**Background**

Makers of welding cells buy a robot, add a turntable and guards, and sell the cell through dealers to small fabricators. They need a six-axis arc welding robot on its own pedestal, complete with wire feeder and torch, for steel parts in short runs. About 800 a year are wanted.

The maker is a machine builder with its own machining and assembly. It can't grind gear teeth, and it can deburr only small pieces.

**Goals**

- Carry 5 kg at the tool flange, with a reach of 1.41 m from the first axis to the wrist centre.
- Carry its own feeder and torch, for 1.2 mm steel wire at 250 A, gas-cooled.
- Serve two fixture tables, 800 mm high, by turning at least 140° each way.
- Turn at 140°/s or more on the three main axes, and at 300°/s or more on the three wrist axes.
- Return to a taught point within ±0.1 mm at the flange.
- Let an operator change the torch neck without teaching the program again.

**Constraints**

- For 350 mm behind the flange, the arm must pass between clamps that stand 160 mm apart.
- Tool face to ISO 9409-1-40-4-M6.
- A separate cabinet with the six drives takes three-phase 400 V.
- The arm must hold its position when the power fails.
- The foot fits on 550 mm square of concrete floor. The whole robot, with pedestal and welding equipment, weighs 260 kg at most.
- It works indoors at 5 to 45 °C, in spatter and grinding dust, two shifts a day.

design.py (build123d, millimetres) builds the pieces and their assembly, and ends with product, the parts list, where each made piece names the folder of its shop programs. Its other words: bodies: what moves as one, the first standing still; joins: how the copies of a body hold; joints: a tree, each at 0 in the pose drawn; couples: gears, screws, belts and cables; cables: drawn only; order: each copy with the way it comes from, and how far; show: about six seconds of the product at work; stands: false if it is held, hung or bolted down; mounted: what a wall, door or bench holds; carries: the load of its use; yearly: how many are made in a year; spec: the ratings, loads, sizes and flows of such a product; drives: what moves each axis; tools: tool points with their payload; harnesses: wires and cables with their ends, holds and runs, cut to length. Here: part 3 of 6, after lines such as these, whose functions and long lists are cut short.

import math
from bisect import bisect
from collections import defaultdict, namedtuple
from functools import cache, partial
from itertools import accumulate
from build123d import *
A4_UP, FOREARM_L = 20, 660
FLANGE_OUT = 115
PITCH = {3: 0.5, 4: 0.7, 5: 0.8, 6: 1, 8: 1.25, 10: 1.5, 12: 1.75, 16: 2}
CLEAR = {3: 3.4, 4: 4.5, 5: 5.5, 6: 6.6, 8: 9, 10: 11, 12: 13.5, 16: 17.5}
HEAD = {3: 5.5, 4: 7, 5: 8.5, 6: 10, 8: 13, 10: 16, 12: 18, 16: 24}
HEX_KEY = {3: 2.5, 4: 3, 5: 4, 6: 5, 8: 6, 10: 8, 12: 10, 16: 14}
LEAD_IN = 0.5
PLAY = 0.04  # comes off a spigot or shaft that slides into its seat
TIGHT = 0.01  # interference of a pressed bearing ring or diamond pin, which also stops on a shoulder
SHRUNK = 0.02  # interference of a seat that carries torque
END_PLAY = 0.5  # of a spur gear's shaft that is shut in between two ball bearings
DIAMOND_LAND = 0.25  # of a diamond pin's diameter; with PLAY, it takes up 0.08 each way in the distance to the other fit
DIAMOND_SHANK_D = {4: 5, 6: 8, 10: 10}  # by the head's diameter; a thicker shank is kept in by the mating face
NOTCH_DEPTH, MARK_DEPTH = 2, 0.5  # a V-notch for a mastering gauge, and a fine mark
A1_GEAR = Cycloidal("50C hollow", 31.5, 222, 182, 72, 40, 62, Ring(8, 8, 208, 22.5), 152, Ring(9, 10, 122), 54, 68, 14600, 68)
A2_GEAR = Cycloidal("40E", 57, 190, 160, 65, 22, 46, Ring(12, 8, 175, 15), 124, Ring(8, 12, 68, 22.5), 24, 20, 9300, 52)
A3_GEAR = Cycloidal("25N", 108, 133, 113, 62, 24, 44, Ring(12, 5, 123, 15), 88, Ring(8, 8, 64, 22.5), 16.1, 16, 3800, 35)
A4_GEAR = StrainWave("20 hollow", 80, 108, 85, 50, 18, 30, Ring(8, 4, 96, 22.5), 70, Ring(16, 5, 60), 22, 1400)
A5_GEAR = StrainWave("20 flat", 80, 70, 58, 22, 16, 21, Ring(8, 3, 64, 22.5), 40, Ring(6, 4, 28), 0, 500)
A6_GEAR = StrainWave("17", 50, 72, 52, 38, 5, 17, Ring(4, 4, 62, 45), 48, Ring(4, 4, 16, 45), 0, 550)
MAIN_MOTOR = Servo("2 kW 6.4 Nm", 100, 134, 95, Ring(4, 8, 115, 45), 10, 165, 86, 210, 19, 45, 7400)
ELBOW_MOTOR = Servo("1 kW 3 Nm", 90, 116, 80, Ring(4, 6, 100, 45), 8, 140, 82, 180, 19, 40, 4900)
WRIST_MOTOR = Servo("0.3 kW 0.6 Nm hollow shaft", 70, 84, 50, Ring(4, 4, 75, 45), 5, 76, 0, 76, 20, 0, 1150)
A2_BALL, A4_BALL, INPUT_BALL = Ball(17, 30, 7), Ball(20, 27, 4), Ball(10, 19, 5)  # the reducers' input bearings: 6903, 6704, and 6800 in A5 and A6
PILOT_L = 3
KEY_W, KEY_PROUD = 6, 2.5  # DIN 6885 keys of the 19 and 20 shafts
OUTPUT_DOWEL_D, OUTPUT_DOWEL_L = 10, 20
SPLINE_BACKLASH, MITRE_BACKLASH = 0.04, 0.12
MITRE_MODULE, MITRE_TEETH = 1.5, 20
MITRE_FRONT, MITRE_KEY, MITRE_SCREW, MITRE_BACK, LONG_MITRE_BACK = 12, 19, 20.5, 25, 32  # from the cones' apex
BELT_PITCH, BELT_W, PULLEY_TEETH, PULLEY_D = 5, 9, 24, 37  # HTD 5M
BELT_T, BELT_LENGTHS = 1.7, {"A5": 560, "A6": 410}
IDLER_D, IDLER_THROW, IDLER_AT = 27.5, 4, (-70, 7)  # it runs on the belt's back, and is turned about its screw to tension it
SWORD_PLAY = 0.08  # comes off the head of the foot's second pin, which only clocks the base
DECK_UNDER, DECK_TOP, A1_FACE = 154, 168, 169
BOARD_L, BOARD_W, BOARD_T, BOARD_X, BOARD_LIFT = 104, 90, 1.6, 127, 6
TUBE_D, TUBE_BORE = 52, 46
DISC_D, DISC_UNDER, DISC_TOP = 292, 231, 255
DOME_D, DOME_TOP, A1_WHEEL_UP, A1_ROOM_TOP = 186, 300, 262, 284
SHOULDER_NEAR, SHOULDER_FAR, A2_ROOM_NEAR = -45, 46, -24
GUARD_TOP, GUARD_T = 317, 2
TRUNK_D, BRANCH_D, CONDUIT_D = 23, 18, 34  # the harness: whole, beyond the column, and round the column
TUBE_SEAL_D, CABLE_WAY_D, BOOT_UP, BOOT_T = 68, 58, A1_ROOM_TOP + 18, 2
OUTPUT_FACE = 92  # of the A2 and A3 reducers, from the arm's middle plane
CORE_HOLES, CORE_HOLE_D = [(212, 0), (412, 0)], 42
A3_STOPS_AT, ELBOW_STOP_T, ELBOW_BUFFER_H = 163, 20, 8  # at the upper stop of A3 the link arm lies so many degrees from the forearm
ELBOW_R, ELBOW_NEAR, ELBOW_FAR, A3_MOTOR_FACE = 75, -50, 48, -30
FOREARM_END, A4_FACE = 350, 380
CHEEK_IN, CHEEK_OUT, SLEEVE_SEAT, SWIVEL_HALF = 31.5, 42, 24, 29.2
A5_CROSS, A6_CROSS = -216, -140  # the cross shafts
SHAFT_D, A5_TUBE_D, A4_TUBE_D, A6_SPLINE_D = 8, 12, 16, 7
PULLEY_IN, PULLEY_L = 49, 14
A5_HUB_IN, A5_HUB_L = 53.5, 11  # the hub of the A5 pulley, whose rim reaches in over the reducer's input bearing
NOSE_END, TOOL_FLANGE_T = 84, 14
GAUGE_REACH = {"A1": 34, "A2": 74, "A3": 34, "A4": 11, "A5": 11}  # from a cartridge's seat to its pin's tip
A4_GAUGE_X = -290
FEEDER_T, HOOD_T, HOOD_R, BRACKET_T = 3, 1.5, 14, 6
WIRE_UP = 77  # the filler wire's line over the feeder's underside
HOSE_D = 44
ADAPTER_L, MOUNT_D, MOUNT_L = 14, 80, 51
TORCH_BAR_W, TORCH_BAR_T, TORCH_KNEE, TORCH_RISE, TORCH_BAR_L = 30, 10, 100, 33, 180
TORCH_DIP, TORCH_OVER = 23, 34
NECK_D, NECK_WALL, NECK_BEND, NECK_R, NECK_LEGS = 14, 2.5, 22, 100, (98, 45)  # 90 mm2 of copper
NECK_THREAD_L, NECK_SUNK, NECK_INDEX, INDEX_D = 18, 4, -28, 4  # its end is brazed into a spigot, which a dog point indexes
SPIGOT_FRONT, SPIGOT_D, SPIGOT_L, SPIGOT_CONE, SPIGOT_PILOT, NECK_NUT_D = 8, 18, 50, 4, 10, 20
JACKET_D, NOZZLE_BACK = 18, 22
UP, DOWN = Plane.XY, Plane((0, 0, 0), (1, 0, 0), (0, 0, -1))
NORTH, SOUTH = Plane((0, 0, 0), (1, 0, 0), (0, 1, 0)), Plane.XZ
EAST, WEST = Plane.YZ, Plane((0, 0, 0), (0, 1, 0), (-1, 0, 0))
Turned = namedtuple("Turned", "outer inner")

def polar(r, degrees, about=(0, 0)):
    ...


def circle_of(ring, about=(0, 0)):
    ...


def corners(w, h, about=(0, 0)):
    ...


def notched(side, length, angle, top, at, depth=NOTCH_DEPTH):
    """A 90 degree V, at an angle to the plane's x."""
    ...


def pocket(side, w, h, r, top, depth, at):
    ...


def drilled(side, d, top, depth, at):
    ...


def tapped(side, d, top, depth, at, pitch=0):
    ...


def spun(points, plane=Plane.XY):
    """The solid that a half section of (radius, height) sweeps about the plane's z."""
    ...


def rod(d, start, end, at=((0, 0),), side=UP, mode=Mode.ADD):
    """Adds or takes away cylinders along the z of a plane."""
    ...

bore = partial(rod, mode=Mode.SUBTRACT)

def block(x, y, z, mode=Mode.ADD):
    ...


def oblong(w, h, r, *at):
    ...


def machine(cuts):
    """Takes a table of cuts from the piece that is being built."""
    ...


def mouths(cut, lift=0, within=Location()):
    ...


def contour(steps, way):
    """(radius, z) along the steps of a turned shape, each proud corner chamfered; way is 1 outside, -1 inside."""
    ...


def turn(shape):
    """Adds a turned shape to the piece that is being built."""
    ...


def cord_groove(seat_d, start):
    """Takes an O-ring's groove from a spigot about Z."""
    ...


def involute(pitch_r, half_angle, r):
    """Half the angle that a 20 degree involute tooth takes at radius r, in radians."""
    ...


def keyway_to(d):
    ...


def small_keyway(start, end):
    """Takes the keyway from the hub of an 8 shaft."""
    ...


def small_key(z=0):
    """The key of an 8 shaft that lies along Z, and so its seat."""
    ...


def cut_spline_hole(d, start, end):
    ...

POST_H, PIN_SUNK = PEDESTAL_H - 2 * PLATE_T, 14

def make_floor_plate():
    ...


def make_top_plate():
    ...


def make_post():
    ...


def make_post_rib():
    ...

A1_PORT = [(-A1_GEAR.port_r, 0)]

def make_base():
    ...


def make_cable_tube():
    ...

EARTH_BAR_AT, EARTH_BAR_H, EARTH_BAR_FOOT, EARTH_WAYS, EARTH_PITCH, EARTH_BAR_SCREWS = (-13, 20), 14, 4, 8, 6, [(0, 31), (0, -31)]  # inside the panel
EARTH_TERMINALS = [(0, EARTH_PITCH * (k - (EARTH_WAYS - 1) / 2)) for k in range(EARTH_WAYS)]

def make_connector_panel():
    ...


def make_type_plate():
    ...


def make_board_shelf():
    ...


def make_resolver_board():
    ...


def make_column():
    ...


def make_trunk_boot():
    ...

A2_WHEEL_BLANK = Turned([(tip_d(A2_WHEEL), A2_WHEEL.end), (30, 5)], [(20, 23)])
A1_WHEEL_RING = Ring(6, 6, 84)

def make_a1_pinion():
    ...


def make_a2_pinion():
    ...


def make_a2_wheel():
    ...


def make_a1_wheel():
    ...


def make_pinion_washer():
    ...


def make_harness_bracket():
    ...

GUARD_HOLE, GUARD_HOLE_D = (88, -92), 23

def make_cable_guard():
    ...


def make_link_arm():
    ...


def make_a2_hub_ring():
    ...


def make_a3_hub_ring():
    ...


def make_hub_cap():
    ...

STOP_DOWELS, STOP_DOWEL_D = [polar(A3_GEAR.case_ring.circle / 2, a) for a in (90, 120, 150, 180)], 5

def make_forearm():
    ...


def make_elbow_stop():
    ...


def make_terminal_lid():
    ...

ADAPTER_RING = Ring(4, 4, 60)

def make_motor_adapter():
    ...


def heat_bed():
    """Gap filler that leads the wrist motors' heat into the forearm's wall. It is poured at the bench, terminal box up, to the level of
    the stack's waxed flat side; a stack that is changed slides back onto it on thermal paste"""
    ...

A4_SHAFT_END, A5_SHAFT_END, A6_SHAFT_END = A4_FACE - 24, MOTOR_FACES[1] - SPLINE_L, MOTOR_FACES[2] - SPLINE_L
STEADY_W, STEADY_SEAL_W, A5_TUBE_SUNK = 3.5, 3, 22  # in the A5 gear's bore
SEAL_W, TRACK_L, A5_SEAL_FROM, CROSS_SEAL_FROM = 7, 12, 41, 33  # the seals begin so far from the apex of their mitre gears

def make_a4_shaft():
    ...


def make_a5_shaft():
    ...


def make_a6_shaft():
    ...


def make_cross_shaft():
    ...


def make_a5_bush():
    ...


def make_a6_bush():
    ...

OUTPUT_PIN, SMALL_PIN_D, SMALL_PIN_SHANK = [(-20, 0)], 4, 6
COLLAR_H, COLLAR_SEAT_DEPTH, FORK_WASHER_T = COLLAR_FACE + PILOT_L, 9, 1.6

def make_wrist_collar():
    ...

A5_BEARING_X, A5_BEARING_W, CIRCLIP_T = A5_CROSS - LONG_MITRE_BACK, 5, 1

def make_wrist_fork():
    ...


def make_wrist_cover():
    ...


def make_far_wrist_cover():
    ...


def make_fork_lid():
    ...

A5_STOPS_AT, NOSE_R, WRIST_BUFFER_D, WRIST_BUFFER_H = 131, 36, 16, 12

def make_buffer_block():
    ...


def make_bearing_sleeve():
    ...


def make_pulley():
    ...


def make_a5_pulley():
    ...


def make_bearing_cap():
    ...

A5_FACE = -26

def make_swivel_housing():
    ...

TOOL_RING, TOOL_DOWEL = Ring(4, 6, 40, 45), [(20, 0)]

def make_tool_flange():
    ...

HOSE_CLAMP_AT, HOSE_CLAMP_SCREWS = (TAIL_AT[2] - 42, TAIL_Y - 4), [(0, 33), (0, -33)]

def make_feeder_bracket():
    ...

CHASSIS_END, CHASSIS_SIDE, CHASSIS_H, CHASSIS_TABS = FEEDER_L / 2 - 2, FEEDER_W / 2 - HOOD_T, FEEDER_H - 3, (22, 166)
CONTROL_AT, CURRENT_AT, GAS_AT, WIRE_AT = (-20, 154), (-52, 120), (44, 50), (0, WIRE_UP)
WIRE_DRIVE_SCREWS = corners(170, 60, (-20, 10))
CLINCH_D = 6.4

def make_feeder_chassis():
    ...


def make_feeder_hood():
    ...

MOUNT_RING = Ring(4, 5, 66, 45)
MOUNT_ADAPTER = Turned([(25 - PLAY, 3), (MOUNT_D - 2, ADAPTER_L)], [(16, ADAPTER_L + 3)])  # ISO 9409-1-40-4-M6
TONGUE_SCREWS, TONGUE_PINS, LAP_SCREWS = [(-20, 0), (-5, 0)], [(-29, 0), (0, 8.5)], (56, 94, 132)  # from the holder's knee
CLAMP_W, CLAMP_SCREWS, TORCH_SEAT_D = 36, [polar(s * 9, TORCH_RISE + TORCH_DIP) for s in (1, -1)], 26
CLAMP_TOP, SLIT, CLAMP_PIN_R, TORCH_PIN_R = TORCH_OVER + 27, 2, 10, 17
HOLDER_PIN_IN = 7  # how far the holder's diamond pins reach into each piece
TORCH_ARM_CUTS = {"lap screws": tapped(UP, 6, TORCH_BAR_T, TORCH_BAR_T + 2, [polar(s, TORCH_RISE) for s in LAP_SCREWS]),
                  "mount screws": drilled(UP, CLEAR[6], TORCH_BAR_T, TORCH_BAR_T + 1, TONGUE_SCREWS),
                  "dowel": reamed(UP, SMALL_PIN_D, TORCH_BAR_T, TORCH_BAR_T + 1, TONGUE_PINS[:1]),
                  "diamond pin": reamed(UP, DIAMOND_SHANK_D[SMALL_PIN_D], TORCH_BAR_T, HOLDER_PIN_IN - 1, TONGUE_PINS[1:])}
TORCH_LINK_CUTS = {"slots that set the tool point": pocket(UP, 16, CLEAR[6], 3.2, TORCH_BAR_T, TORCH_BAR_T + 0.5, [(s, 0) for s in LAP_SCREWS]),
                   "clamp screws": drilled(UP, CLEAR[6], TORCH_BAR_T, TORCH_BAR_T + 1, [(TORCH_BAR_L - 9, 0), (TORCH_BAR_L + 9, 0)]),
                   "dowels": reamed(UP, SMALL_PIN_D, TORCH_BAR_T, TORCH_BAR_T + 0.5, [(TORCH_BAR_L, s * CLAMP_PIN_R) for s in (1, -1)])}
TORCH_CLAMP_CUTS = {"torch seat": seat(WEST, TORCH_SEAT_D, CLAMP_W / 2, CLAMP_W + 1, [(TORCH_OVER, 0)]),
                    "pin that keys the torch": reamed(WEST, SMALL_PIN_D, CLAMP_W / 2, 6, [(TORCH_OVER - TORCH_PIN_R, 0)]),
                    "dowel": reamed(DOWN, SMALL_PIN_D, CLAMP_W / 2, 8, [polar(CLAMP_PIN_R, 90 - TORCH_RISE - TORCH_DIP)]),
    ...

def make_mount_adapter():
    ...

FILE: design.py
def torch_arm_blank():
    with BuildSketch() as blank:
        with BuildLine():
            FilletPolyline(TONGUE_SCREWS[0], (0, 0), polar(LAP_SCREWS[-1], TORCH_RISE), radius=30)
            offset(amount=TORCH_BAR_W / 2 - 1)
        make_face()
    return blank.sketch


def make_torch_arm():
    with BuildPart() as arm:
        extrude(torch_arm_blank(), TORCH_BAR_T, dir=(0, 0, 1))
        machine(TORCH_ARM_CUTS)
        bore(DIAMOND_SHANK_D[SMALL_PIN_D], TORCH_BAR_T - HOLDER_PIN_IN, TORCH_BAR_T, TONGUE_PINS[1:])  # reamed to the floor, on which the diamond pin stops
    return arm.part


def torch_link_blank():
    return oblong(TORCH_BAR_L - 22, TORCH_BAR_W, 8, (TORCH_BAR_L / 2 + 33, 0))


def make_torch_link():
    with BuildPart() as link:
        extrude(torch_link_blank(), TORCH_BAR_T)
        machine(TORCH_LINK_CUTS)
    return link.part


def make_torch_clamp():
    half = CLAMP_W / 2
    with BuildPart() as clamp:
        block((-half, half), (-half, CLAMP_TOP), (-half, half))
        block((-half, half), (TORCH_OVER, CLAMP_TOP), (-SLIT / 2, SLIT / 2), Mode.SUBTRACT)
        machine(TORCH_CLAMP_CUTS)
    return clamp.part


def along_neck(d, hole, start=0, beyond=0):
    with BuildPart() as tube:
        with BuildLine():
            first = Line((start, 0), (NECK_LEGS[0], 0))
            bend = JernArc(first @ 1, first % 1, NECK_R, -NECK_BEND)
            PolarLine(bend @ 1, NECK_LEGS[1] + beyond, -NECK_BEND)
        with BuildSketch(EAST.offset(start)):
            Circle(d / 2)
            Circle(hole / 2, mode=Mode.SUBTRACT)
        sweep()
    return tube.part


def make_torch_neck():
    with BuildPart() as neck:
        add(along_neck(NECK_D, NECK_D - 2 * NECK_WALL, -NECK_SUNK))
    return neck.part


# A union nut presses the spigot's 20 degree cone into the torch body: the cone carries the welding current and centres the neck,
# and an O-ring on the pilot behind it seals the gas. z runs from the nut into the body
NECK_SPIGOT = Turned([(SPIGOT_D - PLAY, SPIGOT_L, SPIGOT_CONE), (NECK_D - PLAY, SPIGOT_PILOT)],
                     [(NECK_D + 0.15, SPIGOT_FRONT + NECK_SUNK), (8, SPIGOT_L + SPIGOT_PILOT - SPIGOT_FRONT - NECK_SUNK)])
SPIGOT_GROOVE, INDEX_DEPTH = SPIGOT_L + 4, 1.5
NECK_SPIGOT_CUTS = {"index slot": pocket(EAST, INDEX_D, 8, 1.9, SPIGOT_D / 2, INDEX_DEPTH, [(0, SPIGOT_FRONT - NECK_INDEX)])}


def make_neck_spigot():
    with BuildPart() as spigot:
        turn(NECK_SPIGOT)
        cord_groove(NECK_D, SPIGOT_GROOVE)
        machine(NECK_SPIGOT_CUTS)
    return spigot.part


TIP_HOLDER = Turned([(NECK_D - 2 * NECK_WALL - 0.1, 12), (11, 24)], [(5, 36)])
TIP_HOLDER_CUTS = {"contact tip": tapped(UP, 6, 36, 10, [(0, 0)]), "gas ports": drilled(EAST, 2.5, 5.5, 12, [(0, 18)])}


def make_tip_holder():
    with BuildPart() as holder:
        turn(TIP_HOLDER)
        machine(TIP_HOLDER_CUTS)
    return holder.part


# ---------------------------------------------------------------- bought units, to their catalogue sizes


def sleeve(outer, inner, start, end):
    return spun([(inner / 2, start), (outer / 2, start), (outer / 2, end), (inner / 2, end)])


def bearing_ring(d, outer, width, inner):
    seat_r, race = (d / 2 if inner else outer / 2), d / 2 + 0.16 * (outer - d) + (0 if inner else 0.05)
    sunk, middle = 0.05 * (outer - d), width / 2
    return spun([(seat_r, 0), (race, 0), (race, middle - 2 * sunk), (race - sunk, middle), (race, middle + 2 * sunk), (race, width), (seat_r, width)])


def stepped(start, steps, hole=0):
    with BuildPart() as piece:
        add(spun([(r, z + start) for r, z in contour(steps, 1) + [(hole / 2, sum(length for _, length in steps)), (hole / 2, 0)]]))
    return piece.part


def stages(gear):
    """Where the discs of a cycloidal reducer begin and end, where its carrier ends, and its cranks and posts."""
    r = (gear.sun_d + gear.out_d + 8) / 4
    return (round(0.38 * gear.length), round(0.68 * gear.length), gear.length - 9,
            [polar(r, a) for a in (60, 180, 300)], [polar(r, a) for a in (0, 120, 240)])


def cycloidal_case(gear):
    a, b, *_ = stages(gear)
    with BuildPart() as case:
        rod(gear.out_d + 20, 6, gear.flange_from)
        rod(gear.flange_d, gear.flange_from, gear.flange_to)
        rod(gear.spigot_d - PLAY * (3 if gear is A1_GEAR else 1), gear.flange_to, gear.length)
        chamfer(case.edges().sort_by(Axis.Z)[-1], LEAD_IN)
        add(sleeve(gear.spigot_d + 1, gear.spigot_d - 3, gear.flange_to + 3.6, gear.flange_to + 6.4), mode=Mode.SUBTRACT)
        bore(gear.out_d + 14, 0, a)
        bore(gear.out_d + 4, a, b)  # the pin ring
        bore(gear.out_d + 14, b, gear.length)
        bore(CLEAR[gear.case_ring.thread], gear.flange_from, gear.flange_to, circle_of(gear.case_ring))
        if gear is A3_GEAR:
            bore(STOP_DOWEL_D, gear.flange_from, gear.flange_to, [(-y, -x) for x, y in STOP_DOWELS])
    return case.part


def carrier_cuts(gear):
    return {"output": tapped(DOWN, gear.out_ring.thread, 0, 18, circle_of(gear.out_ring))}


def cycloidal_carrier(gear):
    a, b, c, cranks, posts = stages(gear)
    with BuildPart() as carrier:
        rod(gear.out_d - PLAY, 0, a)
        chamfer(carrier.edges().sort_by(Axis.Z)[0], LEAD_IN)
        rod(gear.out_d / 6, a, b, posts)
        rod(gear.out_d - PLAY, b, c)
        bore(gear.bore, 0 if gear is A1_GEAR else a, c)
        bore(10, a, c, cranks)
        if gear is A1_GEAR:
            bore(5, 0, a, A1_PORT)
            bore(78, c - 10, c)  # the centre gear's lower bearing
            bore(68, c - 11, c)
        else:
            bore(OUTPUT_DOWEL_D, 0, OUTPUT_DOWEL_L / 2, [(gear.port_r, 0)])
        if gear is A2_GEAR:
            bore(A2_BALL.outer, c - A2_BALL.width, c)  # the input shaft's far bearing
        machine(carrier_cuts(gear))
    return carrier.part


def cycloidal_disc(gear):
    """One of the two discs; its lobes aren't drawn."""
    a, b, _, cranks, posts = stages(gear)
    t = (b - a) / 2 - 0.5
    with BuildPart() as wheel:
        rod(gear.out_d + 3.6, 0, t)
        bore(gear.bore + 4, 0, t)
        bore(16, 0, t, cranks)
        bore(gear.out_d / 6 + 3, 0, t, posts)
    return wheel.part


def cycloidal_crank(gear):
    a, b, c, cranks, _ = stages(gear)
    return stepped(a, [(16, b - a), (10, c + 1 - b), (2 * math.hypot(*cranks[0]) - gear.sun_d - 0.4, 7)])


A1_HUB_TOP = A1_WHEEL_UP - A1_FACE
A1_INPUT_CUTS = {"wheel": tapped(UP, 6, A1_HUB_TOP, 10, circle_of(A1_WHEEL_RING))}

A2_WHEEL_FAR = A2_ROOM_NEAR + A2_WHEEL_BLANK.inner[0][1]


def cycloidal_input(gear):
    _, b, c, *_ = stages(gear)
    with BuildPart() as shaft:
        rod(gear.sun_d, c + 1, gear.length + 1)
        if gear is A1_GEAR:
            rod(66, gear.length, A1_ROOM_TOP - A1_FACE)
            rod(98, A1_HUB_TOP - 10, A1_HUB_TOP)
            rod(60, c - 9.5, A1_ROOM_TOP - A1_FACE + 9.5)
            rod(65, c, c + 1)
            bore(gear.bore, 0, 200)
            machine(A1_INPUT_CUTS)
        elif gear is A2_GEAR:
            shoulder = OUTPUT_FACE - A2_WHEEL_FAR
            rod(A2_BALL.d, b, c + 1)  # enters its bearing before the teeth meet
            chamfer(shaft.edges().sort_by(Axis.Z)[0], LEAD_IN)
            rod(A2_BALL.d + 2, c + END_PLAY, c + 1)
            rod(gear.sun_d + TIGHT, shoulder, shoulder + 34.5)
            rod(26, gear.length + 1, shoulder)
            block((0, gear.sun_d / 2 + KEY_PROUD), (-KEY_W / 2, KEY_W / 2), (shoulder + 1, shoulder + 21))
        else:
            end = OUTPUT_FACE - A3_MOTOR_FACE - 5
            rod(gear.sun_d, b, c + 1)
            rod(32, gear.length + 1, end)
            bore(ELBOW_MOTOR.shaft_d, end - ELBOW_MOTOR.shaft_l, end)
            bore(CLEAR[6], b, end)
            block((0, keyway_to(ELBOW_MOTOR.shaft_d)), (-KEY_W / 2, KEY_W / 2), (end - ELBOW_MOTOR.shaft_l, end), Mode.SUBTRACT)
    return shaft.part


def wave_sizes(gear):
    """Diameter and length of a strain-wave unit's output hub, diameter and end of its flexible cup."""
    return gear.spigot_d - 16, round(8 + gear.length / 6), round(0.68 * gear.spigot_d), gear.length - (10 if gear is A4_GEAR else 2)


def wave_output_cuts(gear):
    return {"output": tapped(DOWN, gear.out_ring.thread, 0, 2 * gear.out_ring.thread, circle_of(gear.out_ring))}


A4_CASE_CUTS = {"motor": tapped(UP, 4, A4_GEAR.length, 9, circle_of(WRIST_MOTOR.ring))}
WAVE_GRIP = 7  # under the counterbored case screws of A4 and A6
A6_GROOVE = A6_GEAR.flange_to + 4  # an O-ring on the spigot keeps the oil in the swivel housing
A5_NOSE, A6_NOSE = A5_HUB_IN + A5_FACE - 0.5, FLANGE_OUT - TOOL_FLANGE_T - MITRE_BACK - 2
# Each input shaft runs on two sealed bearings, which take the cam's thrust both ways. Those of A4 and A5 lie on both sides of the cam, in the output hub and in the case
INPUT_D, INPUT_BEARINGS = INPUT_BALL.d, {"A4": (12, 41), "A5": (7, 21), "A6": (39, 60)}


def input_bearing_seat(z, ball=INPUT_BALL):
    bore(ball.outer, z, z + ball.width)
    bore(ball.outer - 3, z - 1, z + ball.width + 1)


def wave_case(gear):
    hub_d, hub_l, cup_d, cup_end = wave_sizes(gear)
    with BuildPart() as case:
        rod(gear.spigot_d - PLAY, 5, gear.length)
        chamfer(case.edges().sort_by(Axis.Z)[-1], LEAD_IN)
        rod(gear.flange_d, gear.flange_from, gear.flange_to)
        if gear is A5_GEAR:
            rod(24, gear.length, A5_NOSE)
            bore(INPUT_BALL.outer, cup_end, INPUT_BEARINGS["A5"][1])
            input_bearing_seat(INPUT_BEARINGS["A5"][1])
        if gear is A6_GEAR:
            rod(30, gear.length, A6_NOSE)  # holds the input shaft's bearings and seal
            for z in INPUT_BEARINGS["A6"]:
                input_bearing_seat(z)
            bore(22, A6_NOSE - 7, A6_NOSE)
            cord_groove(gear.spigot_d, A6_GROOVE)
            block((-50, 50), (-SWIVEL_HALF, SWIVEL_HALF), (0, 100), Mode.INTERSECT)  # passes between the cheeks
            machine({"A6 mark": notched(EAST, 8, 90, gear.flange_d / 2, (0, gear.flange_from + 3), MARK_DEPTH)})
        bore(hub_d + 10, 0, hub_l + 0.5)
        bore(cup_d + 0.4, 0, cup_end + 0.5)
        bore(24.1 if gear is A4_GEAR else INPUT_D + 2, 0, 100)
        bore(CLEAR[gear.case_ring.thread], gear.flange_from, gear.flange_to, circle_of(gear.case_ring))
        if gear is not A5_GEAR:
            bore(7.6, gear.flange_from, gear.flange_to - WAVE_GRIP, circle_of(gear.case_ring))
        if gear is A4_GEAR:
            bore(A4_BALL.outer, cup_end, INPUT_BEARINGS["A4"][1] + A4_BALL.width)
            bore(WRIST_MOTOR.pilot_d, gear.length - 3.2, gear.length)
            machine(A4_CASE_CUTS | {"A4 notch": notched(EAST, 8, 90, gear.spigot_d / 2, (0, A4_FACE - FOREARM_L - A4_GAUGE_X))})
    return case.part


def wave_output(gear):
    hub_d, hub_l, cup_d, cup_end = wave_sizes(gear)
    with BuildPart() as output:
        rod(gear.out_d - PLAY, 0, 4)
        chamfer(output.edges().sort_by(Axis.Z)[0], 0.3)
        rod(hub_d - PLAY, 4, hub_l)
        add(sleeve(cup_d, cup_d - 1.6, hub_l, cup_end))
        if gear is A5_GEAR:
            input_bearing_seat(INPUT_BEARINGS["A5"][0])
        if gear is A4_GEAR:
            bore(gear.bore, 0, hub_l)
            input_bearing_seat(INPUT_BEARINGS["A4"][0], A4_BALL)
        machine(wave_output_cuts(gear))
        if gear is not A5_GEAR:
            bore(SMALL_PIN_D, 0, 4.5, OUTPUT_PIN if gear is A6_GEAR else [(y, x) for x, y in OUTPUT_PIN])
    return output.part


def wave_generator(gear):
    _, hub_l, cup_d, cup_end = wave_sizes(gear)
    start = max(cup_end - 12, hub_l + 1.5)
    with BuildPart() as generator:
        with BuildSketch(UP.offset(start)):
            Ellipse(cup_d / 2 - 1, cup_d / 2 - 1.8)
        extrude(amount=cup_end - start)
        if gear is A4_GEAR:
            front, rear = INPUT_BEARINGS["A4"]
            rod(A4_BALL.d, front, rear + A4_BALL.width)
            rod(A4_BALL.d + 2, front + A4_BALL.width, rear)
            bore(A4_TUBE_D, front, A4_FACE - A4_SHAFT_END)
            cut_spline_hole(A4_TUBE_D, 0, gear.length)
        else:
            shoulder, stub, key_at = (A5_HUB_IN + A5_FACE, A5_HUB_L, A5_HUB_L / 2) if gear is A5_GEAR else (FLANGE_OUT - TOOL_FLANGE_T - MITRE_BACK, PULLEY_L, MITRE_BACK - MITRE_KEY)
            rod(INPUT_D, start, shoulder)
            rod(SHAFT_D, shoulder, shoulder + stub)
            add(small_key(shoulder + key_at), mode=Mode.SUBTRACT)
        if gear is A5_GEAR:
            inner, outer = INPUT_BEARINGS["A5"]
            rod(INPUT_D, inner, start)
            rod(INPUT_D + 2, inner + INPUT_BALL.width, outer)
    return generator.part


def servo_stack(motor):
    """Diameter, start and end of a servo motor's bearings, stator, brake and resolver."""
    d, w, back = (47, 14, motor.body_l) if motor.cap_d else (32, 7, motor.body_l - 13)
    split_at = round(0.63 * back)
    return {"front bearing": (d, 2, 2 + w), "stator": (motor.side - 15, w + 4, split_at), "brake": (motor.side - 15, split_at + 1, back - w - 3),
            "rear bearing": (d, back - w - 2, back - 2), "resolver": (44, back, min(back + 26, motor.length - 2))}


def servo_sockets(motor):
    """Mouth and way out of the power socket and of the resolver socket."""
    if not motor.cap_d:
        return [((motor.side / 2 + 4, 5, z), (1, 0, 0)) for z in (44, 62)]
    x = motor.side / 2 + 19
    return [((x, 14, motor.body_l - 32), (0, 0, -1)), ((x, -20, motor.length - 52), (0, 0, -1)) if motor is MAIN_MOTOR else ((x, -36, motor.length - 20), (0, -1, 0))]


def servo_cuts(motor):
    return {} if motor.cap_d else {"adapter": tapped(UP, 4, motor.length, 8, circle_of(ADAPTER_RING))}


def servo_housing(motor):
    notch = motor.ring.circle / math.sqrt(2) - HEAD[motor.ring.thread] - 3 + 40
    with BuildPart() as housing:
        with BuildSketch():
            Rectangle(motor.side, motor.side)
            Circle(motor.corner_d / 2, mode=Mode.INTERSECT)
        extrude(amount=motor.body_l)
        if motor.cap_d:
            chamfer(housing.edges().group_by(Axis.Z)[-1], 4)
            rod(motor.cap_d, motor.body_l, motor.length)
            fillet(housing.edges().sort_by(Axis.Z)[-1], 4)
            add(sleeve(38, 35, motor.length - 0.8, motor.length), mode=Mode.SUBTRACT)  # the seam of the resolver's lid
            for z in (motor.flange_t + 14, motor.body_l - 40):  # joints of the end shields
                with BuildSketch(UP.offset(z)):
                    Rectangle(motor.side, motor.side)
                    Rectangle(motor.side - 2, motor.side - 2, mode=Mode.SUBTRACT)
                extrude(amount=1, mode=Mode.SUBTRACT)
        extrude(UP.offset(motor.flange_t) * oblong(40, 40, 6, *corners(notch, notch)), motor.body_l - motor.flange_t, mode=Mode.SUBTRACT)
        rod(motor.pilot_d - PLAY, -PILOT_L, 0)
        chamfer(housing.edges().sort_by(Axis.Z)[0], LEAD_IN)
        bore(CLEAR[motor.ring.thread], 0, motor.flange_t, circle_of(motor.ring))
        for mouth, way in servo_sockets(motor):
            if motor.cap_d:  # angled, on a square foot
                x, y, z = Vector(mouth) - Vector(way) * 22
                block((25, motor.side / 2 + 4), (y - 13, y + 13), (z - 13, z + 13))
                rod(20, 30, x, [(y, z)], EAST)
                add(Plane(mouth, z_dir=way) * stepped(-36, [(21, 2), (26, 26), (23, 8)]))
            else:
                block((30, mouth[0]), (mouth[1] - 9, mouth[1] + 9), (mouth[2] - 5, mouth[2] + 5))
        bore(22.4, -PILOT_L, motor.length - 3 * bool(motor.cap_d))
        if motor.cap_d:
            bore(32, -PILOT_L, 1)  # the shaft seal's seat
        for d, start, end in servo_stack(motor).values():
            bore(d, start, end)
        machine(servo_cuts(motor))
    return housing.part


def rating_plate(motor):
    with BuildPart() as plate:
        extrude(NORTH.offset(motor.side / 2) * oblong(40, 90, 3, (0, -motor.flange_t - 64)), 0.6)
    return plate.part


def rotor_cuts(motor):
    return {"end screw": tapped(DOWN, 6, motor.shaft_l, 18, [(0, 0)])} if motor.cap_d else {}


def servo_rotor(motor):
    stack = servo_stack(motor)
    (d, start, end), brake, resolver = stack["stator"], stack["brake"], stack["resolver"]
    with BuildPart() as rotor:
        rod(20 - PLAY, 0, resolver[2])
        rod(0.6 * d - 1, start + 4, end - 4)  # magnets
        rod(d - 10, brake[2] - 4.8, brake[2] - 2.2)  # brake disc
        rod(27, resolver[1] + 1, resolver[2] - 1)
        if motor.cap_d:
            rod(22, -5, 1.5)
            rod(motor.shaft_d, -motor.shaft_l, -5)
            block((0, motor.shaft_d / 2 + KEY_PROUD), (-KEY_W / 2, KEY_W / 2), (2 - motor.shaft_l, -9))
        else:
            bore(A4_TUBE_D, 0, 100)
        machine(rotor_cuts(motor))
    return rotor.part


def servo_inside(motor, what):
    d, start, end = servo_stack(motor)[what]
    r = d / 2
    if what == "stator":  # laminations between the end windings
        return spun([(0.6 * r, start + 4), (0.66 * r, start + 4), (0.66 * r, start + 0.5), (r - 2, start + 0.5), (r - 2, start + 4), (r, start + 4),
                     (r, end - 4), (r - 2, end - 4), (r - 2, end - 0.5), (0.66 * r, end - 0.5), (0.66 * r, end - 4), (0.6 * r, end - 4)])
    if what == "brake":  # coil and armature before the disc, the pressure plate behind it
        return spun([(12, start), (r, start), (r, end), (12, end), (12, end - 2), (r - 4, end - 2), (r - 4, end - 5), (12, end - 5)])
    return sleeve(d, 28 if what == "resolver" else 20, start, end)


MITRE_CUTS = {"set screw": tapped(EAST, 4, 10, 7, [(0, MITRE_SCREW)])}


def mitre_gear(hole):
    """Its cones' apex lies at the origin; a tooth stands on +x. The curved Zerol teeth are drawn straight"""
    m, cone, face = MITRE_MODULE, MITRE_MODULE * MITRE_TEETH / math.sqrt(2), 6
    half = (math.pi * m / 2 - MITRE_BACKLASH) / 2 / cone

    def point(along, height):
        return (along + height * along / cone) / math.sqrt(2), (along - height * along / cone) / math.sqrt(2)

    flank = [polar(r, math.degrees(math.pi * m / 2 / cone - involute(cone, half, r)), (-cone, 0)) for r in (cone + m * h for h in (-1.25, -0.6, 0, 0.6, 1.2))]
    gap = flank + [(h, -t) for h, t in flank[::-1]]
    ends = [Wire.make_polygon([(point(s, h)[0], t * s / cone, point(s, h)[1]) for h, t in gap]) for s in (cone - face - 1, cone + 1)]
    toe, heel, nose = point(cone - face, -1.7 * m), point(cone, -2 * m), 5.7 if hole == SHAFT_D else 7.4
    r, back, hub = (hole / 2, MITRE_BACK, []) if hole == SHAFT_D else ((hole - SHRUNK) / 2, LONG_MITRE_BACK, [(8.5, MITRE_BACK - 1), (8.5, LONG_MITRE_BACK - 1)])
    with BuildPart() as gear:
        add(spun([(r, toe[1]), toe, point(cone - face, m), point(cone, m), heel, (10, heel[1]), (10, MITRE_BACK - 1), *hub, (nose, back - 1), (nose, back), (r, back)]))
        with PolarLocations(0, MITRE_TEETH, 180 / MITRE_TEETH):
            add(Solid.make_loft(ends, True), mode=Mode.SUBTRACT)
        if hole == SHAFT_D:
            small_keyway(0, back)
            bore(4, 0, 10, MITRE_CUTS["set screw"].at, EAST)
        else:
            bore(hole + 0.03, 0, A5_TUBE_SUNK - 2 * STEADY_SEAL_W)  # the steady bearing is set in retaining compound: a press would pinch its thin ring
    return gear.part


def belt(centres):
    """It goes round the two pulleys and under the idler, whose radius therefore counts as negative."""
    wheels = [((0, 0), PULLEY_D / 2), (IDLER_AT, -IDLER_D / 2 - BELT_T), ((-centres, 0), PULLEY_D / 2)]
    spans = list(zip(wheels, wheels[1:] + wheels[:1]))
    leaves = [math.degrees(math.atan2(b[1] - a[1], b[0] - a[0]) - math.acos((r - s) / math.dist(a, b))) for (a, r), (b, s) in spans]
    with BuildPart() as loop:  # its teeth aren't drawn
        with BuildSketch():
            for over, mode in ((BELT_T, Mode.ADD), (0, Mode.SUBTRACT)):
                with BuildLine():
                    strands = [Line(polar(r + over, angle, a), polar(s + over, angle, b)) for ((a, r), (b, s)), angle in zip(spans, leaves)]
                    for k, strand in enumerate(strands):
                        TangentArc(strands[k - 1] @ 1, strand @ 0, tangent=strands[k - 1] % 1)
                make_face(mode=mode)
        extrude(amount=BELT_W / 2, both=True)
    return loop.part


IDLER_H, IDLER_BORE = 19, 15


def idler_stud():
    with BuildPart() as stud:
        add(hexagon(17, 0, IDLER_H - 10.2, 0, [(IDLER_BORE - PLAY, IDLER_H)]))
        bore(CLEAR[4], 0, IDLER_H, [(IDLER_THROW, 0)])
    return stud.part


def screw(d, length, standard="ISO4762"):
    with BuildPart() as piece:
        rod(d, -length, 0)
        chamfer(piece.edges().sort_by(Axis.Z)[0], min(0.12 * d, 0.6))
        top = {"ISO4762": d, "ISO7380": 0.55 * d, "ISO4026": 0}[standard]
        if top:
            rod(HEAD[d] if standard == "ISO4762" else 1.9 * d, 0, top)
            fillet(piece.edges().sort_by(Axis.Z)[-1], 0.1 * d if standard == "ISO4762" else 0.48 * d)
        with BuildSketch(UP.offset(top)):
            RegularPolygon((HEX_KEY[d] if standard == "ISO4762" else 0.5 * d) / 2, 6, major_radius=False)
        extrude(amount=-0.45 * d, mode=Mode.SUBTRACT)
    return piece.part


def hexagon(across_flats, start, end, hole=0, steps=(), steps_from=0):
    """A hexagon, on a turned body if it has one: nuts, spacers, glands."""
    with BuildPart() as piece:
        with BuildSketch(UP.offset(start)):
            RegularPolygon(across_flats / 2, 6, major_radius=False)
        extrude(amount=end - start)
        if steps:
            add(stepped(steps_from, steps))
        if hole:
            bore(hole, -100, 100)
    return piece.part


def spacer(d, length, stud):
    with BuildPart() as piece:
        add(hexagon(1.6 * d + 0.4, 0, length, 0, [(d, stud + 1)], -stud))
        bore(d, max(length - 10, 1), length)
    return piece.part


GLAND_H, CLAMP_FOOT = 22, 7


def gland(thread, hole, reach):
    return hexagon(thread + 4, 0, 5, hole, [(thread, reach + 7), (thread + 4, 11), (thread, GLAND_H - 18)], -reach)


def oil_plug(d):
    with BuildPart() as plug:
        add(stepped(-8, [(d, 8), (d + 4.5, 3)]))
        add(hexagon(d // 4 + 3, -3, 3), mode=Mode.SUBTRACT)
    return plug.part


def gauge_cartridge(reach):
    with BuildPart() as cartridge:
        add(hexagon(12, 0, 4, 0, [(6, reach - 9), (8, 8), (11, 9)], 2 - reach))
        add(spun([(0, -reach), (0.2, -reach), (1.5, 1.3 - reach), (1.5, 0), (0, 0)]))  # the pin
    return cartridge.part


def circlip():
    with BuildPart() as clip:
        add(sleeve(22, 18, 0, CIRCLIP_T))
        block((0, 12), (-2.5, 2.5), (0, CIRCLIP_T), Mode.SUBTRACT)
    return clip.part


def index_screw():
    with BuildPart() as piece:
        add(screw(6, 8, "ISO4026"))
        rod(INDEX_D - PLAY, -10, -7)
    return piece.part


def clamp_eye(d):
    """The middle of a P-clamp's eye, from the seat of its screw; the cable runs along y."""
    return Vector(d / 2 + 10, 0, d / 2 + 5.5)


def p_clamp(d):
    eye = clamp_eye(d)
    with BuildPart() as clamp:
        rod(13, 0, CLAMP_FOOT)
        block((0, eye.X), (-7, 7), (4, CLAMP_FOOT))
        rod(d + 4, -7, 7, [(eye.X, eye.Z)], SOUTH)
        bore(d, -7, 7, [(eye.X, eye.Z)], SOUTH)
        bore(CLEAR[6], 0, CLAMP_FOOT)
    return clamp.part


def guard_grommet():
    with BuildPart() as grommet:
        add(sleeve(GUARD_HOLE_D + 5, GUARD_HOLE_D - 4, -2, GUARD_T + 2))
        add(sleeve(GUARD_HOLE_D + 6, GUARD_HOLE_D, 0, GUARD_T), mode=Mode.SUBTRACT)
    return grommet.part


def diamond_head(d, length, shank, play=PLAY):
    """It bears on two lands along y, and is free along x."""
    r, land = (d - play) / 2, DIAMOND_LAND * d / 2
    tip = math.sqrt(r * r - land * land)
    with BuildPart() as head:
        add(spun([(0, shank), (r, shank), (r, length - LEAD_IN), (r - LEAD_IN, length), (0, length)]))
        with BuildSketch(UP.offset(shank)):
            half = [(land, -d), (land, -tip), (0.4 * d, 0), (land, tip), (land, d)]
            Polygon(*half, *[(-x, -y) for x, y in half], align=None)
        extrude(amount=length - shank, mode=Mode.INTERSECT)
    return head.part


def sword_pin():
    with BuildPart() as pin:
        add(diamond_head(12, 30, PIN_SUNK, SWORD_PLAY))
        add(stepped(0, [(12, PIN_SUNK)]))
        rod(12.1, 2, PIN_SUNK - 1)  # the knurl
    return pin.part


def diamond_pin(d, length, shank):
    """Its round shank is pressed in."""
    pressed = (DIAMOND_SHANK_D[d] + TIGHT) / 2
    with BuildPart() as pin:
        add(diamond_head(d, length, shank))
        add(spun([(0, 0), (pressed - LEAD_IN, 0), (pressed, LEAD_IN), (pressed, shank), (0, shank)]))
    return pin.part


def core_plug():
    return spun([(0, 5.5), (19.5, 5.5), (19.5, 0.6), (CORE_HOLE_D / 2 + 0.045, 0.6), (CORE_HOLE_D / 2 + 0.045, 6.5), (20.5, 7), (0, 7)])


def motor_socket():
    with BuildPart() as socket:  # Han 10B
        extrude(oblong(43, 93, 4), 4)
        extrude(oblong(43, 73, 5), 26)
        extrude(oblong(33, 62, 2), -8)
        bore(CLEAR[4], 0, 4, corners(32, 83))
    return socket.part


def locking_lever():
    with BuildPart() as lever:  # pivots on the socket, and hooks over the hood
        with BuildSketch(EAST):
            Polygon((-6, 9), (8, 9), (49, 20), (49, 34), (12, 29), (8, 39), (-6, 39), align=None)
            fillet(vertices(), 3)
        extrude(amount=25, both=True)
        block((-21.5, 21.5), (-10, 46), (0, 26), Mode.SUBTRACT)
        block((-23.2, 23.2), (-10, 46), (24, 40), Mode.SUBTRACT)
    return lever.part


def earth_bar():
    with BuildPart() as bar:
        extrude(oblong(10, 2 * EARTH_BAR_SCREWS[0][1] + 10, 2), EARTH_BAR_FOOT)
        extrude(oblong(10, EARTH_WAYS * EARTH_PITCH + 2, 1), EARTH_BAR_H)
        bore(3.5, EARTH_BAR_FOOT, EARTH_BAR_H, EARTH_TERMINALS)
        bore(CLEAR[4], 0, EARTH_BAR_FOOT, EARTH_BAR_SCREWS)
    return bar.part


HOOD_EXIT = Plane((0, -14, 66), (1, 0, 0), (0, -2, 1))


def motor_plug():
    with BuildPart() as plug:
        with BuildSketch(EAST):
            with Locations((0, 58)):
                Rectangle(73, 64)
            fillet(vertices().group_by(Axis.Y)[-1].sort_by(Axis.X)[-1], 40)
        extrude(amount=21.5, both=True)
        fillet(plug.edges().filter_by(lambda e: e.center().Z > 27 and abs(e.center().X) > 21), 5)
        add(HOOD_EXIT * stepped(0, [(26, 30), (32, 16), (24, 6)]))
        for start, end in ((21, 23), (-23, -21)):
            add(EAST.location * Pos(0, 50) * sleeve(38, 30, start, end))
    return plug.part


def data_plug():
    with BuildPart() as plug:
        add(stepped(9, [(28, 24), (25, 34), (27, 10), (18, 20)]))
        bore(23, 9, 18)
    return plug.part


HOSE_UP = 38


def hose_clamp():
    with BuildPart() as clamp:
        block((-14, 14), (-42, 42), (0, 8))
        block((-14, 14), (-18, 18), (0, HOSE_UP))
        rod(HOSE_D + 10, -18, 18, [(0, HOSE_UP)], EAST)
        rod(2 * HOSE_UP - 2, -22, -18, [(0, HOSE_UP)], EAST)
        bore(HOSE_D, -30, 30, [(0, HOSE_UP)], EAST)
        bore(CLEAR[6], 0, 8, HOSE_CLAMP_SCREWS)
    return clamp.part


ROLL_D, ROLL_GROOVE_D, ROLL_GAP = 30, 29.4, 1.1  # the grooves close to less than the wire's 1.2, which lifts the upper rolls against their spring
FEED_ROLLS, WIRE_MOTOR_SCREWS = corners(44, ROLL_GROOVE_D + ROLL_GAP, (-20, WIRE_UP)), [(0, 28), (0, -28)]
WIRE_MOTOR_CUTS = {"plate": tapped(DOWN, 5, 0, 12, WIRE_MOTOR_SCREWS)}


def wire_drive():
    with BuildPart() as drive:
        block((-113, 73), (-28, 48), (FEEDER_T, FEEDER_T + 5))
        block((-90, 50), (7, 19), (FEEDER_T, WIRE_UP + 58))
        block((-70, 30), (-7, 7), (WIRE_UP + 34, WIRE_UP + 46))  # the pressure arm, whose cheek carries the upper rolls
        block((-52, 12), (-11, -7), (WIRE_UP + 7, WIRE_UP + 46))
        rod(16, WIRE_UP + 46, WIRE_UP + 76, [(20, 0)])  # the knob with the pressure spring in it
        rod(10, -6, 8, FEED_ROLLS[:2], SOUTH)
        rod(10, -7, 8, FEED_ROLLS[2:], SOUTH)
        bore(10, 7, 11, [(-20, WIRE_UP + WIRE_MOTOR_SCREWS[0][1])], SOUTH)
        for x in ((-90, -62), (22, 50)):  # wire guides
            block(x, (-7, 7), (WIRE_UP - 8, WIRE_UP + 8))
        rod(6, 20 - CHASSIS_END, -90, [WIRE_AT], EAST)
        rod(6, 50, CHASSIS_END - 20, [WIRE_AT], EAST)
        bore(2, -200, 200, [WIRE_AT], EAST)
        bore(CLEAR[5], 0, 20, WIRE_DRIVE_SCREWS)
        bore(CLEAR[5], -20, 0, [(u - 20, v + WIRE_UP) for u, v in WIRE_MOTOR_SCREWS], SOUTH)
    return drive.part


def feed_roll():
    with BuildPart() as roll:
        add(stepped(-6, [(ROLL_D, 12)], 10))
        add(sleeve(ROLL_D + 1, ROLL_GROOVE_D, -0.6, 0.6), mode=Mode.SUBTRACT)
    return roll.part


def wire_drive_motor():
    with BuildPart() as motor:
        add(stepped(0, [(84, 22), (100, 34), (40, 6)]))
        machine(WIRE_MOTOR_CUTS)
    return motor.part


def gas_valve():
    with BuildPart() as valve:
        add(stepped(-30, [(9, 20), (12, 10), (24, 34)]))
        block((-13, 13), (8, 40), (6, 32))
        bore(4, -30, 34)
    return valve.part


MOUNT_CUTS = {"holder": tapped(SOUTH, 6, 8, 18, [(0, x + TORCH_KNEE - ADAPTER_L) for x, _ in TONGUE_SCREWS])}


def collision_mount():
    with BuildPart() as mount:
        rod(MOUNT_D, 0, MOUNT_L)
        fillet(mount.edges().sort_by(Axis.Z)[-1], 8)
        add(sleeve(MOUNT_D + 1, MOUNT_D - 2, 20, 22), mode=Mode.SUBTRACT)
        block((-14, 14), (-8, 8), (MOUNT_L, TORCH_KNEE - ADAPTER_L + 5))
        bore(CLEAR[5], 0, MOUNT_L, circle_of(MOUNT_RING))
        bore(9.5, 40, MOUNT_L, circle_of(MOUNT_RING))
        rod(MOUNT_ADAPTER.inner[0][0] - PLAY, -4, 0)
        bore(DIAMOND_SHANK_D[6], 0, 6, TOOL_DOWEL)
        bore(SMALL_PIN_D, 0.5, 8, [(y, x + TORCH_KNEE - ADAPTER_L) for x, y in TONGUE_PINS], SOUTH)
        machine(MOUNT_CUTS)
    return mount.part


TORCH_BACK, TORCH_FRONT, NECK_NUT_H = -160, CLAMP_W / 2, 6
TORCH_CUTS = {"index screw": tapped(WEST, 6, 20, 14, [(0, -NECK_INDEX)])}
GAS_WAY_R = 6.5


def torch_body():
    with BuildPart() as torch:
        add(stepped(TORCH_BACK, [(32, 16), (38, 20), (40, 106), (TORCH_SEAT_D, CLAMP_W)], 8))
        (wide, mouth), (narrow, throat) = [(r, SPIGOT_FRONT - z) for r, z in contour(NECK_SPIGOT.outer, 1)[2:4]]
        add(spun([(0, mouth), (wide, mouth), (2 * narrow - wide, 2 * throat - mouth), (0, 2 * throat - mouth)]), mode=Mode.SUBTRACT)  # the cone seat
        bore(NECK_D, throat - SPIGOT_PILOT - 2, throat)
        bore(SPIGOT_D, mouth, TORCH_FRONT)
        bore(NECK_NUT_D, SPIGOT_FRONT - 2, TORCH_FRONT)
        bore(3, TORCH_BACK, TORCH_BACK + 16, [(0, GAS_WAY_R), (0, -GAS_WAY_R)])  # the gas passes the liner's nipple here, into a chamber round the liner
        bore(16, TORCH_BACK + 14, TORCH_BACK + 22)
        bore(SMALL_PIN_D, -CLAMP_W / 2 - 5, -CLAMP_W / 2, [(-TORCH_PIN_R, 0)])
        bore(6, 0, 20, TORCH_CUTS["index screw"].at, WEST)
    return torch.part


def neck_nut():
    head = TORCH_FRONT + 1
    return hexagon(22, head, TORCH_FRONT + NECK_NUT_H, NECK_D + 0.6, [(NECK_NUT_D, head + 1 - SPIGOT_FRONT)], SPIGOT_FRONT)


def nut_sleeve():
    with BuildPart() as cover:  # pushed back along the jacket while the spanner is on the nut
        add(sleeve(28, JACKET_D, TORCH_FRONT, TORCH_FRONT + NECK_NUT_H + 3))
        chamfer(cover.edges().group_by(Axis.Z)[-1].sort_by(SortBy.RADIUS)[-1], 2.5)
        add(neck_nut(), mode=Mode.SUBTRACT)
    return cover.part


def wire_liner():
    with BuildPart() as liner:  # from the back of the torch to the contact tip; the gas flows round it
        add(along_neck(4, 1.6, TORCH_BACK + 2, 15.5))
        add(EAST * stepped(TORCH_BACK + 1, [(8, 8)], 1.6))
    return liner.part


def gas_nozzle():
    return spun([(NECK_D / 2, -NOZZLE_BACK), (11.5, -NOZZLE_BACK), (11.5, 42), (9.5, 56), (8, 56), (9, 42), (9, 2), (6, 2), (6, 0), (NECK_D / 2, 0)])


# ---------------------------------------------------------------- list of pieces

ORANGE, BLACK = "#f07a32 paint", "black paint"  # RAL 2003 and RAL 9005
PIECES, SHAPES = {}, {}


def made(name, shape, material, finish, **facts):
    SHAPES[name] = cache(shape)
    PIECES[name] = {"folder": shape.__name__.removeprefix("make_"), "material": material, "finish": finish, **facts}


def bought(name, shape, sold_as, finish=None, grams=None, **facts):
    SHAPES[name] = cache(shape)
    PIECES[name] = {key: value for key, value in {"bought": sold_as, "finish": finish, "grams": grams and round(grams), **facts}.items() if value}


def threads(cuts):
    return [{"male": False, "d": cut.d, "pitch": cut.pitch, "from": mouth.position, "to": (mouth * Pos(0, 0, -cut.depth)).position}
            for cut in cuts.values() if cut.kind == "tap" for mouth in mouths(cut)]


def thread(d, start, end, pitch=0, male=True):
    return [{"male": male, "d": d, "pitch": pitch or PITCH[d], "from": [0, 0, start], "to": [0, 0, end]}]


made("Floor plate", make_floor_plate, "mild steel S235", BLACK)
made("Post", make_post, "mild steel S235", BLACK)
made("Post rib", make_post_rib, "mild steel S235", BLACK)
made("Top plate", make_top_plate, "mild steel S235", BLACK)
made("Base", make_base, "cast iron", BLACK)
made("Cable tube", make_cable_tube, "steel C45", "steel")
made("Connector panel", make_connector_panel, "mild steel S235", "zinc steel")
made("Type plate", make_type_plate, "aluminium 5052-H32", "aluminium")
made("Board shelf", make_board_shelf, "steel DC01", "zinc steel")
made("Resolver board", make_resolver_board, "FR4", "green plastic")
made("Column", make_column, "aluminium A356", ORANGE)  # the arm's castings are ordered from the foundry in temper T6
made("Trunk boot", make_trunk_boot, "silicone", "black rubber")
made("A1 wheel", make_a1_wheel, "alloy steel 42CrMo4", "steel")
made("A1 pinion", make_a1_pinion, "alloy steel 42CrMo4", "steel")
made("A2 wheel", make_a2_wheel, "alloy steel 42CrMo4", "steel")
made("A2 pinion", make_a2_pinion, "alloy steel 42CrMo4", "steel")
made("Pinion washer", make_pinion_washer, "steel C45", "steel")
made("Harness bracket", make_harness_bracket, "structural steel S355", BLACK)
made("Cable guard", make_cable_guard, "mild steel S235", BLACK)
made("Link arm", make_link_arm, "aluminium A356", ORANGE)
made("A2 hub ring", make_a2_hub_ring, "wear steel 450 HB", "blackened steel")
made("A3 hub ring", make_a3_hub_ring, "wear steel 450 HB", "blackened steel")
made("Hub cap", make_hub_cap, "aluminium A356", ORANGE)
made("Forearm", make_forearm, "aluminium A356", ORANGE)
made("Elbow stop", make_elbow_stop, "structural steel S355", ORANGE)
made("Terminal lid", make_terminal_lid, "aluminium 5052-H32", ORANGE)
made("Motor adapter", make_motor_adapter, "aluminium 6061-T6", "aluminium")
made("A4 shaft", make_a4_shaft, "steel C45", "steel")
made("A5 shaft", make_a5_shaft, "case-hardening steel 16MnCr5", "steel")
made("A6 shaft", make_a6_shaft, "steel C45", "steel")
made("A5 bush", make_a5_bush, "steel C45", "steel")
made("A6 bush", make_a6_bush, "steel C45", "steel")
made("Wrist collar", make_wrist_collar, "steel C45", ORANGE)
made("Wrist fork", make_wrist_fork, "aluminium A356", ORANGE)
made("Wrist cover", make_wrist_cover, "aluminium A356", ORANGE)
made("Far wrist cover", make_far_wrist_cover, "aluminium A356", ORANGE)
made("Fork lid", make_fork_lid, "aluminium 6061-T6", "aluminium")
made("Buffer block", make_buffer_block, "aluminium 6061-T6", "aluminium")
made("Bearing sleeve", make_bearing_sleeve, "steel C45", "steel")
made("Cross shaft", make_cross_shaft, "steel C45", "steel")
made("Pulley", make_pulley, "aluminium 6061-T6", "aluminium")
made("A5 pulley", make_a5_pulley, "aluminium 6061-T6", "aluminium")
made("Bearing cap", make_bearing_cap, "aluminium 6061-T6", "aluminium")
made("Swivel housing", make_swivel_housing, "aluminium A356", ORANGE)
made("Tool flange", make_tool_flange, "alloy steel 42CrMo4", "blackened steel")
made("Feeder bracket", make_feeder_bracket, "aluminium 5052-H32", BLACK)
made("Feeder chassis", make_feeder_chassis, "aluminium 5052-H32", "#6f6c5c paint")
made("Feeder hood", make_feeder_hood, "aluminium 5052-H32", BLACK)
made("Mount adapter", make_mount_adapter, "aluminium 6061-T6", "black anodised")
made("Torch arm", make_torch_arm, "aluminium 6061-T6", "grey anodised")
made("Torch link", make_torch_link, "aluminium 6061-T6", "grey anodised")
made("Torch clamp", make_torch_clamp, "aluminium 6061-T6", "grey anodised")
made("Torch neck", make_torch_neck, "copper", "copper")
made("Neck spigot", make_neck_spigot, "brass C360", "brass")
made("Tip holder", make_tip_holder, "brass C360", "brass")

for axis, gear in (("A1", A1_GEAR), ("A2", A2_GEAR), ("A3", A3_GEAR)):
    unit = f"cycloidal reducer size {gear.size}, {gear.ratio}:1, with main bearings and lip seal"
    bought(f"{axis} reducer case", partial(cycloidal_case, gear), unit, "steel" if gear is A1_GEAR else ORANGE, 0.305 * gear.grams)
    bought(f"{axis} reducer carrier", partial(cycloidal_carrier, gear), unit, "steel", 0.427 * gear.grams, threads=threads(carrier_cuts(gear)))
    bought(f"{axis} cycloid disc", partial(cycloidal_disc, gear), unit, "blackened steel", 0.075 * gear.grams)
    bought(f"{axis} crankshaft", partial(cycloidal_crank, gear), unit, "steel", 0.01 * gear.grams)
    bought(f"{axis} main bearing", partial(sleeve, gear.out_d + 14, gear.out_d, 0, 10), unit, "chrome", 0.024 * gear.grams)
    bought(f"{axis} lip seal", partial(sleeve, gear.out_d + 14, gear.out_d, 6, 12), unit, "black rubber", 0.002 * gear.grams)
    bought(f"{axis} input gear", partial(cycloidal_input, gear), unit, "steel", 0.038 * gear.grams, threads=threads(A1_INPUT_CUTS if gear is A1_GEAR else {}))
bought("A1 input bearing", partial(sleeve, 78, 60, 0, 10), PIECES["A1 input gear"]["bought"], "chrome", 104)  # a 6812 in the carrier, on which the centre gear stands
bought("A2 input bearing", partial(sleeve, A2_BALL.outer, A2_BALL.d, 0, A2_BALL.width), PIECES["A2 input gear"]["bought"], "chrome", 18)  # a 6903 in the carrier, into which the input shaft slides
for axis, gear in (("A4", A4_GEAR), ("A5", A5_GEAR), ("A6", A6_GEAR)):
    unit, (hub_d, hub_l, *_) = f"strain wave reducer size {gear.size}, {gear.ratio}:1, with sealed crossed roller bearing and input shaft on two ball bearings", wave_sizes(gear)
    bought(f"{axis} circular spline", partial(wave_case, gear), unit, "steel" if gear is A5_GEAR else ORANGE, 0.5 * gear.grams, threads=threads(A4_CASE_CUTS if gear is A4_GEAR else {}))
    bought(f"{axis} crossed roller bearing", partial(sleeve, hub_d + 10, hub_d, 5, hub_l), unit, "chrome", 0.1 * gear.grams)
    bought(f"{axis} flexspline", partial(wave_output, gear), unit, "blackened steel", 0.27 * gear.grams, threads=threads(wave_output_cuts(gear)))
    bought(f"{axis} wave generator", partial(wave_generator, gear), unit, "blackened steel", 0.13 * gear.grams)
    for ring in ("inner", "outer"):
        bought(f"{axis} input bearing {ring} ring", partial(bearing_ring, *(A4_BALL if gear is A4_GEAR else INPUT_BALL), ring == "inner"), unit, "steel", 1.5 if ring == "inner" else 4)
bought("A6 input seal", partial(sleeve, 22, INPUT_D, A6_NOSE - 7, A6_NOSE), PIECES["A6 flexspline"]["bought"], "black rubber", 3)
MOTORS = {"Main": MAIN_MOTOR, "Elbow": ELBOW_MOTOR, "Wrist": WRIST_MOTOR}
for size, motor in MOTORS.items():
    unit = f"AC servo motor {motor.rating}, 400 V, with 24 V holding brake and resolver" + ", oil-tight flange" * bool(motor.cap_d)
    bought(f"{size} motor", partial(servo_housing, motor), unit, "#26262a paint", 0.27 * motor.grams, material="aluminium", threads=threads(servo_cuts(motor)))
    bought(f"{size} motor rotor", partial(servo_rotor, motor), unit, "steel", 0.22 * motor.grams, threads=threads(rotor_cuts(motor)))
    for what, finish, share in (("stator", "copper", 0.33), ("brake", "blackened steel", 0.12), ("resolver", "brass", 0.03), ("front bearing", "chrome", 0.015)):
        bought(f"{size} motor {what.split()[-1]}", partial(servo_inside, motor, what), unit, finish, share * motor.grams)
    if motor.cap_d:
        bought(f"{size} motor shaft seal", partial(sleeve, 32, 22, -PILOT_L, 1), unit, "black rubber", 4)
bought("Main motor rating plate", partial(rating_plate, MAIN_MOTOR), PIECES["Main motor"]["bought"], "aluminium", 6)
for number, (d, outer, width, grams) in {698: (8, 19, 6, 0), 6801: (12, 21, 5, 0), 6805: (25, 37, 7, 0), 6004: (20, 42, 12, 0), 6812: (60, 78, 10, 52), "MR128": (8, 12, STEADY_W, 0)}.items():
    unit = f"ball bearing {number}, {d} x {outer} x {width}" if number in (6812, "MR128") else f"BEARING {number}"
    for ring in ("inner", "outer"):
        bought(f"Bearing {number} {ring} ring", partial(bearing_ring, d, outer, width, ring == "inner"), unit, "steel", grams)
for hole, held_by, cuts in ((SHAFT_D, "keyway and set screw", MITRE_CUTS), (A5_TUBE_D, "long hub", {})):
    bought(f"Mitre gear bore {hole}", partial(mitre_gear, hole), f"hardened and ground Zerol mitre gear, module 1.5, 20 teeth, bore {hole} with {held_by}", "blackened steel", 38, threads=threads(cuts))
bought("Key", small_key, "parallel key DIN 6885 A 2 x 2 x 10", "steel", material="steel C45")
bought("Circlip", circlip, "circlip for bores DIN 472 21 x 1", "blackened steel", material="spring steel", flexible=True)
for name, (d, outer, width) in {"Cross shaft seal": (8, 16, SEAL_W), "A5 shaft seal": (12, 21, SEAL_W), "A6 shaft seal": (8, 12, STEADY_SEAL_W)}.items():
    bought(name, partial(sleeve, outer, d, 0, width), f"radial lip seal {d} x {outer} x {width} FKM", "black rubber", material="rubber")
for axis, centres in (("A5", -A5_CROSS), ("A6", -A6_CROSS)):
    bought(f"{axis} belt", partial(belt, centres), f"toothed belt HTD {BELT_LENGTHS[axis]}-{BELT_PITCH}M-{BELT_W}", "black rubber", centres / 10)
bought("Heat bed", heat_bed, "two-part silicone gap filler, 3 W/mK, poured", "grey rubber", 300, material="silicone")
IDLER = "eccentric belt tensioner with smooth ball-bearing idler 27.5 x 10"
bought("Idler stud", idler_stud, IDLER, "steel", 26)
bought("Idler wheel", partial(sleeve, IDLER_D, IDLER_BORE, IDLER_H - 10, IDLER_H - 0.2), IDLER, "aluminium", 14)
bought("Tube seal", partial(sleeve, TUBE_SEAL_D, TUBE_D, 0, 7), "radial lip seal 52 x 68 x 7 NBR", "black rubber", 20, material="rubber NBR")
for name, d, pitch in (("Oil plug", 14, 1.5), ("Small oil plug", 10, 1)):
    bought(name, partial(oil_plug, d), f"screw plug DIN 908 M{d}x{pitch} with seal", ORANGE if d > 10 else "zinc steel", d, threads=thread(d, 0, -8, pitch))
bought("Vent nipple", partial(hexagon, 9, 0, 4, 2, [(6, 8), (4, 12)], -6), "hose nipple M6 for a 4 bore hose", "brass", 4, threads=thread(6, 0, -6))
bought("Core plug", core_plug, "core plug DIN 443, 42 mm", "#b5aa90 paint", 22)
for reach in sorted(set(GAUGE_REACH.values())):
    bought(f"Gauge cartridge {reach}", partial(gauge_cartridge, reach), f"mastering gauge cartridge M8 with sprung pin and cap, reach {reach}", "zinc steel", 9 + reach / 5, threads=thread(8, 0, -7))
bought("Buffer", partial(stepped, -10, [(6, 10), (20, 14)]), "polyurethane stop buffer 20 x 14, M6 stud", "#f2efe4 plastic", 10, material="TPU", threads=thread(6, 0, -10))
bought("Elbow buffer", partial(stepped, -10, [(6, 10), (20, ELBOW_BUFFER_H)]), "polyurethane stop buffer 20 x 8, M6 stud", "#e07838 plastic", 8, material="TPU", threads=thread(6, 0, -10))
bought("Wrist buffer", partial(stepped, -5, [(4, 5), (WRIST_BUFFER_D, WRIST_BUFFER_H)]), "polyurethane stop buffer 16 x 12, M4 stud", "#f2efe4 plastic", 5, material="TPU", threads=thread(4, 0, -5))
bought("Locating pin", partial(stepped, 0, [(12, 30)]), "ISO2338 12x30")
bought("Sword pin", sword_pin, "flat-sided locating pin 12 x 30 with knurled shank", "steel", 22)
bought("Fork washer", partial(sleeve, 12, 6.4, 0, FORK_WASHER_T), "ISO7089 M6", "zinc steel")
bought("Foot washer", partial(sleeve, 30, 17, 0, 3), "ISO7089 M16", "blackened steel")
for d, flats, height in ((3, 5.5, 2.4), (5, 8, 4.7), (6, 10, 5.2), (8, 13, 6.8)):
    bought(f"Nut M{d}", partial(hexagon, flats, 0, height, d), f"ISO4032 M{d}", "zinc steel")
for d, flats in ((12, 17), (20, 24)):
    bought(f"Lock nut M{d}", partial(hexagon, flats, 0, 4, d), f"lock nut M{d}x1", "brass", d / 3, threads=thread(d, 4, 0, 1, False))
bought("Clinch nut", partial(spun, [(2.5, -0.9), (CLINCH_D / 2, -0.9), (CLINCH_D / 2, 0), (4.35, 0), (4.35, 2), (2.5, 2)]), "CLINCH M5", "zinc steel")
bought("Earth stud", partial(screw, 6, 16), "ISO4762 M6x16", "brass")
bought("Bonding bolt", partial(hexagon, 13, 0, 12, 0, [(6, 5), (8, 27)], -4), "earthing bolt M8, hexagon collar, M6 foot", "zinc steel", 22, threads=thread(6, 0, -4) + thread(8, 12, 28))
bought("Earth lock washer", partial(sleeve, 11, 6.4, 0, 0.7), "serrated lock washer DIN 6798 A 6.4", "zinc steel", material="spring steel")
bought("Earth bar", earth_bar, f"protective earth bar with {EARTH_WAYS} spring terminals, each for one wire of 0.25 to 4 mm2", "brass", 45)
bought("Earth screw", partial(screw, 5, 10), "ISO4762 M5x10", "zinc steel")
bought("Earth screw washer", partial(sleeve, 10, 5.3, 0, 0.6), "serrated lock washer DIN 6798 A 5.3", "zinc steel", material="spring steel")
GUARD_POST_H = GUARD_TOP - DISC_TOP
bought("Guard post", partial(spacer, 6, GUARD_POST_H, 8), f"hexagon spacer M6 x {GUARD_POST_H}", "zinc steel", 38, threads=thread(6, 0, -8) + thread(6, GUARD_POST_H, GUARD_POST_H - 10, male=False))
bought("Board spacer", partial(spacer, 3, BOARD_LIFT, 6), "hexagon spacer M3 x 6", "brass", 1, threads=thread(3, 0, -6) + thread(3, BOARD_LIFT, 1, male=False))
bought("Harness gland", partial(gland, 25, BRANCH_D, 6), "split cable gland M25x1.5", "black plastic", 18, threads=thread(25, 0, -6, 1.5))
